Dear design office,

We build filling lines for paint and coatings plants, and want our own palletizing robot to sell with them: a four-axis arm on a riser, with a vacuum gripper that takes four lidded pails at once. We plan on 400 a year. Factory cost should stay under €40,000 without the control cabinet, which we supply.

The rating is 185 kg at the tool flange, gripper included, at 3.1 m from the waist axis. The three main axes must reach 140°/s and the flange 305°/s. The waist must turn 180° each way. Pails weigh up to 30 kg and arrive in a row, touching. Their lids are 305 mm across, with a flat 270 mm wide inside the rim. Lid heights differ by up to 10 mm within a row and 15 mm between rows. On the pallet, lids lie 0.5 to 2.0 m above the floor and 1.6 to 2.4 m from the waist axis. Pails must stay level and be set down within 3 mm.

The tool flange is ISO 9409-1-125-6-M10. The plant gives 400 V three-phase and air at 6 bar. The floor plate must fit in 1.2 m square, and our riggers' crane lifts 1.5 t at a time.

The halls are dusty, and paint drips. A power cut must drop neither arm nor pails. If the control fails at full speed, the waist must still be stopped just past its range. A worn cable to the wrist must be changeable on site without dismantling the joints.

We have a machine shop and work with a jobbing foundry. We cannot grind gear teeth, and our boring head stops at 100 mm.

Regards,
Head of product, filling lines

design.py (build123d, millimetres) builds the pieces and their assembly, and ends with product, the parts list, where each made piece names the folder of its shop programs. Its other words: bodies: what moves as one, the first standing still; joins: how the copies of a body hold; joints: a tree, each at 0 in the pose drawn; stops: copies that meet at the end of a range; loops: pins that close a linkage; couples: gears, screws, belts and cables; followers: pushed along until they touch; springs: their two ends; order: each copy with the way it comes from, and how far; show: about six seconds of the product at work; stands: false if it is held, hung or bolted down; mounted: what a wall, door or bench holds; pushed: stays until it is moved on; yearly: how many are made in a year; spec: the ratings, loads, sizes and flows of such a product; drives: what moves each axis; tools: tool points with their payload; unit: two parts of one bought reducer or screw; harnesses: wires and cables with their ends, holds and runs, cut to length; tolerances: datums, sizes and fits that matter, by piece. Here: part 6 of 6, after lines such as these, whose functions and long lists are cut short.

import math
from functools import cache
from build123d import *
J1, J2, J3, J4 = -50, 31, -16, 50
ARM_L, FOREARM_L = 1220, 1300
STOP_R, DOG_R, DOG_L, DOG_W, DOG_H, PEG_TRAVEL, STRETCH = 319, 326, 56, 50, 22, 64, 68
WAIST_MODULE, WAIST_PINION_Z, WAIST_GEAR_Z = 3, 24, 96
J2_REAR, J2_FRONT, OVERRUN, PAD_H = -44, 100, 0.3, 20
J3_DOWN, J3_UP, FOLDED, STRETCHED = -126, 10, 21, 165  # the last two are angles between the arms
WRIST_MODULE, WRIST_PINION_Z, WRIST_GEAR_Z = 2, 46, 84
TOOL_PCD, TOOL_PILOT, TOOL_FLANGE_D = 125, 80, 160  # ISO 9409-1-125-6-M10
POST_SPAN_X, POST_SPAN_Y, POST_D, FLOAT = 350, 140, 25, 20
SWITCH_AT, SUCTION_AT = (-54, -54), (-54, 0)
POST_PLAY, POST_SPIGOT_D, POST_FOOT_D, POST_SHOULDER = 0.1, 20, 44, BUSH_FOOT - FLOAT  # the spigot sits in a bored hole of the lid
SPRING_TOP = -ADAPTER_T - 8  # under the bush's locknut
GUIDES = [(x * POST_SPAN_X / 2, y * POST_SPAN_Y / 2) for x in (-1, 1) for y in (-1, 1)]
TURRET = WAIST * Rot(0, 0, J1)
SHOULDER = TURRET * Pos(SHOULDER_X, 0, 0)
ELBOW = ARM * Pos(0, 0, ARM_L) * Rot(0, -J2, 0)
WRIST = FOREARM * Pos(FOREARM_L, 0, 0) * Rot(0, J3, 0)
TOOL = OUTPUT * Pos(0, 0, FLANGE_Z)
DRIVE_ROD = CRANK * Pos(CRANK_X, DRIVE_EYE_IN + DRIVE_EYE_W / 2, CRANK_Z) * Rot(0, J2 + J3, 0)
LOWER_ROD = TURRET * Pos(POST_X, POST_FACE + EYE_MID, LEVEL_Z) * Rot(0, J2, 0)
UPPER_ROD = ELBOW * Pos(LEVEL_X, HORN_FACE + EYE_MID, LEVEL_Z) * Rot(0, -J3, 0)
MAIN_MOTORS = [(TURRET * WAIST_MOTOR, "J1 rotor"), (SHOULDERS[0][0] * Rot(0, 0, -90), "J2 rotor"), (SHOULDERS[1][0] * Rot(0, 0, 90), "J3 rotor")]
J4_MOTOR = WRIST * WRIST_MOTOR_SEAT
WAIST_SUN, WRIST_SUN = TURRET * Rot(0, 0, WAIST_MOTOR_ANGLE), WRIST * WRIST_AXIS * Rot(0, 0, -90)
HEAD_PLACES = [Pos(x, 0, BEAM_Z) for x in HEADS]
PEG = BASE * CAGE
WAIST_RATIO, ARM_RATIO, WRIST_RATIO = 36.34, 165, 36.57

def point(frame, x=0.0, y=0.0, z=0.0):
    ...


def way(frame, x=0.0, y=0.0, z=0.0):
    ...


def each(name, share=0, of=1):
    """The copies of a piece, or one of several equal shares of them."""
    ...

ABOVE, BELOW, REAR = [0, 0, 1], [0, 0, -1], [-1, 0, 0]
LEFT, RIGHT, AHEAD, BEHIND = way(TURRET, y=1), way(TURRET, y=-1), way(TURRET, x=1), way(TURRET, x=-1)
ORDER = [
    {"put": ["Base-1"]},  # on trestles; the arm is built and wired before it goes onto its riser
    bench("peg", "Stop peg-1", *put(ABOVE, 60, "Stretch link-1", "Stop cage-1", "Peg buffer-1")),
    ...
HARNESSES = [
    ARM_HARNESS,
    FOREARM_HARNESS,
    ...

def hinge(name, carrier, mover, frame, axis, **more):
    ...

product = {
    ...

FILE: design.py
    "joints": [
        hinge("J1", "base", "turret", TURRET, ABOVE, range=[-180 - J1, 180 - J1]),
        # J2 and J3 limit each other: the controller keeps 21 to 165 degrees between the arms, and turns the beam across near the turret
        hinge("J2", "turret", "lower arm", SHOULDER, LEFT, range=[J2_REAR - J2, J2_FRONT - J2], after={"J3": -25 - J3, "J4": 90 - J4}),
        hinge("J3", "turret", "crank", SHOULDER, RIGHT, range=[J3_DOWN - J3, J3_UP - J3], after={"J2": 60 - J2}),
        hinge("elbow", "lower arm", "forearm", ELBOW, LEFT),
        hinge("drive rod", "crank", "drive rod", DRIVE_ROD, LEFT),
        hinge("elbow link", "forearm", "elbow link", ELBOW, LEFT),
        hinge("lower rod", "turret", "lower rod", LOWER_ROD, LEFT),
        hinge("upper rod", "elbow link", "upper rod", UPPER_ROD, LEFT),
        hinge("wrist pivot", "forearm", "wrist", WRIST, LEFT),
        hinge("J4", "wrist", "flange", TOOL, ABOVE, range=[-360 - J4, 360 - J4]),
        {"name": "float", "type": "slide", "on": "flange", "moves": "beam", "at": point(TOOL), "axis": ABOVE, "range": [0, FLOAT]},
        {"name": "stop peg", "type": "slide", "on": "base", "moves": "stop peg", "at": point(PEG), "axis": [0, 1, 0], "range": [-PEG_TRAVEL, PEG_TRAVEL]},
        hinge("J1 gear", "turret", "J1 gear", TURRET, ABOVE),
        *[hinge(rotor, "turret", rotor, motor, way(motor, z=1)) for motor, rotor in MAIN_MOTORS],
        hinge("J4 gear", "wrist", "J4 gear", WRIST_SUN, ABOVE),
        hinge("J4 rotor", "wrist", "J4 rotor", J4_MOTOR, ABOVE),
    ],
    "loops": [
        {"between": ["drive rod", "forearm"], "at": point(DRIVE_ROD, z=ARM_L), "axis": LEFT},
        {"between": ["lower rod", "elbow link"], "at": point(LOWER_ROD, z=ARM_L), "axis": LEFT},
        {"between": ["upper rod", "wrist"], "at": point(UPPER_ROD, x=FOREARM_L), "axis": LEFT},
    ],
    "couples": [
        {"follows": "J1 gear", "drive": "J1", "ratio": WAIST_RATIO, "between": ["Waist input-1", "Waist carrier-1"], "unit": True},
        {"follows": "J1 rotor", "drive": "J1 gear", "ratio": -WAIST_GEAR_Z / WAIST_PINION_Z, "between": ["Waist pinion-1", "Waist gear-1"]},
        {"follows": "J2 rotor", "drive": "J2", "ratio": -ARM_RATIO, "between": ["Arm input-1", "Arm case-1"], "unit": True},
        {"follows": "J3 rotor", "drive": "J3", "ratio": -ARM_RATIO, "between": ["Arm input-2", "Arm case-2"], "unit": True},
        {"follows": "J4 gear", "drive": "J4", "ratio": WRIST_RATIO, "between": ["Wrist input-1", "Wrist carrier-1"], "unit": True},
        {"follows": "J4 rotor", "drive": "J4 gear", "ratio": -WRIST_GEAR_Z / WRIST_PINION_Z, "between": ["Wrist pinion-1", "Wrist gear-1"]},
    ],
    "followers": [{"joint": "stop peg", "between": ["Peg buffer-1", "Turret-1"], "pushed": True}],
    "stops": [{"joint": "float", "at": 0, "between": ["Post washer-1", "Guide bush-1"]}, {"joint": "float", "at": FLOAT, "between": ["Guide post-1", "Guide bush-1"]},
              {"joint": "J2", "at": J2_REAR - OVERRUN - J2, "between": ["Lower arm-1", "Stop pad-3"]}, {"joint": "J2", "at": J2_FRONT + OVERRUN - J2, "between": ["Lower arm-1", "Stop pad-1"]},
              {"joint": "J3", "at": J3_UP + OVERRUN - J3, "between": ["Crank-1", "Stop pad-7"]}, {"joint": "J3", "at": J3_DOWN - OVERRUN - J3, "between": ["Crank-1", "Stop pad-8"]},
              *[{"joint": "stop peg", "at": at, "between": ["Stop peg-1", "Stretch link-1"]} for at in (-PEG_TRAVEL, PEG_TRAVEL)]],
    "springs": [{"copy": copy, "from": ["beam", point(TOOL, *at, POST_SHOULDER)], "to": ["flange", point(TOOL, *at, SPRING_TOP)]} for copy, at in zip(each("Float spring"), GUIDES)],
    "drives": [
        {"joint": "J1", "by": ["Main motor stator-1", "Main motor rotor-1"], "rated": 4900, "peak": 12000, "speed": 140, "brake": True},
        {"joint": "J2", "by": ["Main motor stator-2", "Main motor rotor-2"], "rated": 5900, "peak": 15000, "speed": 140, "brake": True},
        {"joint": "J3", "by": ["Main motor stator-3", "Main motor rotor-3"], "rated": 5900, "peak": 15000, "speed": 140, "brake": True},
        {"joint": "J4", "by": ["Wrist motor stator-1", "Wrist motor rotor-1"], "rated": 470, "peak": 1200, "speed": 305, "brake": True},
    ],
    "tools": [{"on": "Tool flange-1", "at": point(TOOL), "payload_kg": 185}],  # the rating includes the gripper's 47 kg, which here come on top of it
    "harnesses": HARNESSES,
    "order": ORDER,
    "show": [
        {"move": {"J1": -35, "J2": 12, "J3": -47, "J4": 35}, "seconds": 1.4},
        {"move": {"J2": 12.6, "J3": -47.8, "float": 15}, "seconds": 0.5},
        {"move": {"J2": -15, "J3": -8, "float": 0}, "seconds": 1},
        {"move": {"J1": 150, "J2": 5, "J3": 0, "J4": -60}, "seconds": 1.8},
        {"move": {"J2": 46, "J3": -34}, "seconds": 1},
        {"move": {"J2": 10, "J3": 0}, "seconds": 0.8},
        {"move": {"J1": 0, "J2": 0, "J3": 0, "J4": 0}, "seconds": 1.5},
    ],
    "stands": False,
    "mounted": ["Riser foot-1"],
    "spec": {
        "grams": 1330000 + 530000 + 45000,
        "volts": 400, "watts": 3000, "mates": [["Tool flange-1", f"PCD {TOOL_PCD}"]],
        "flows": [{"of": "air", "bar": 0.7, "in": point(TOOL * HEAD_PLACES[0], *SUCTION_AT, -12), "out": point(TOOL * HEAD_PLACES[0], *SUCTION_AT, 20), "bore": 6}],  # 0.7 bar below the room's pressure
    },
}
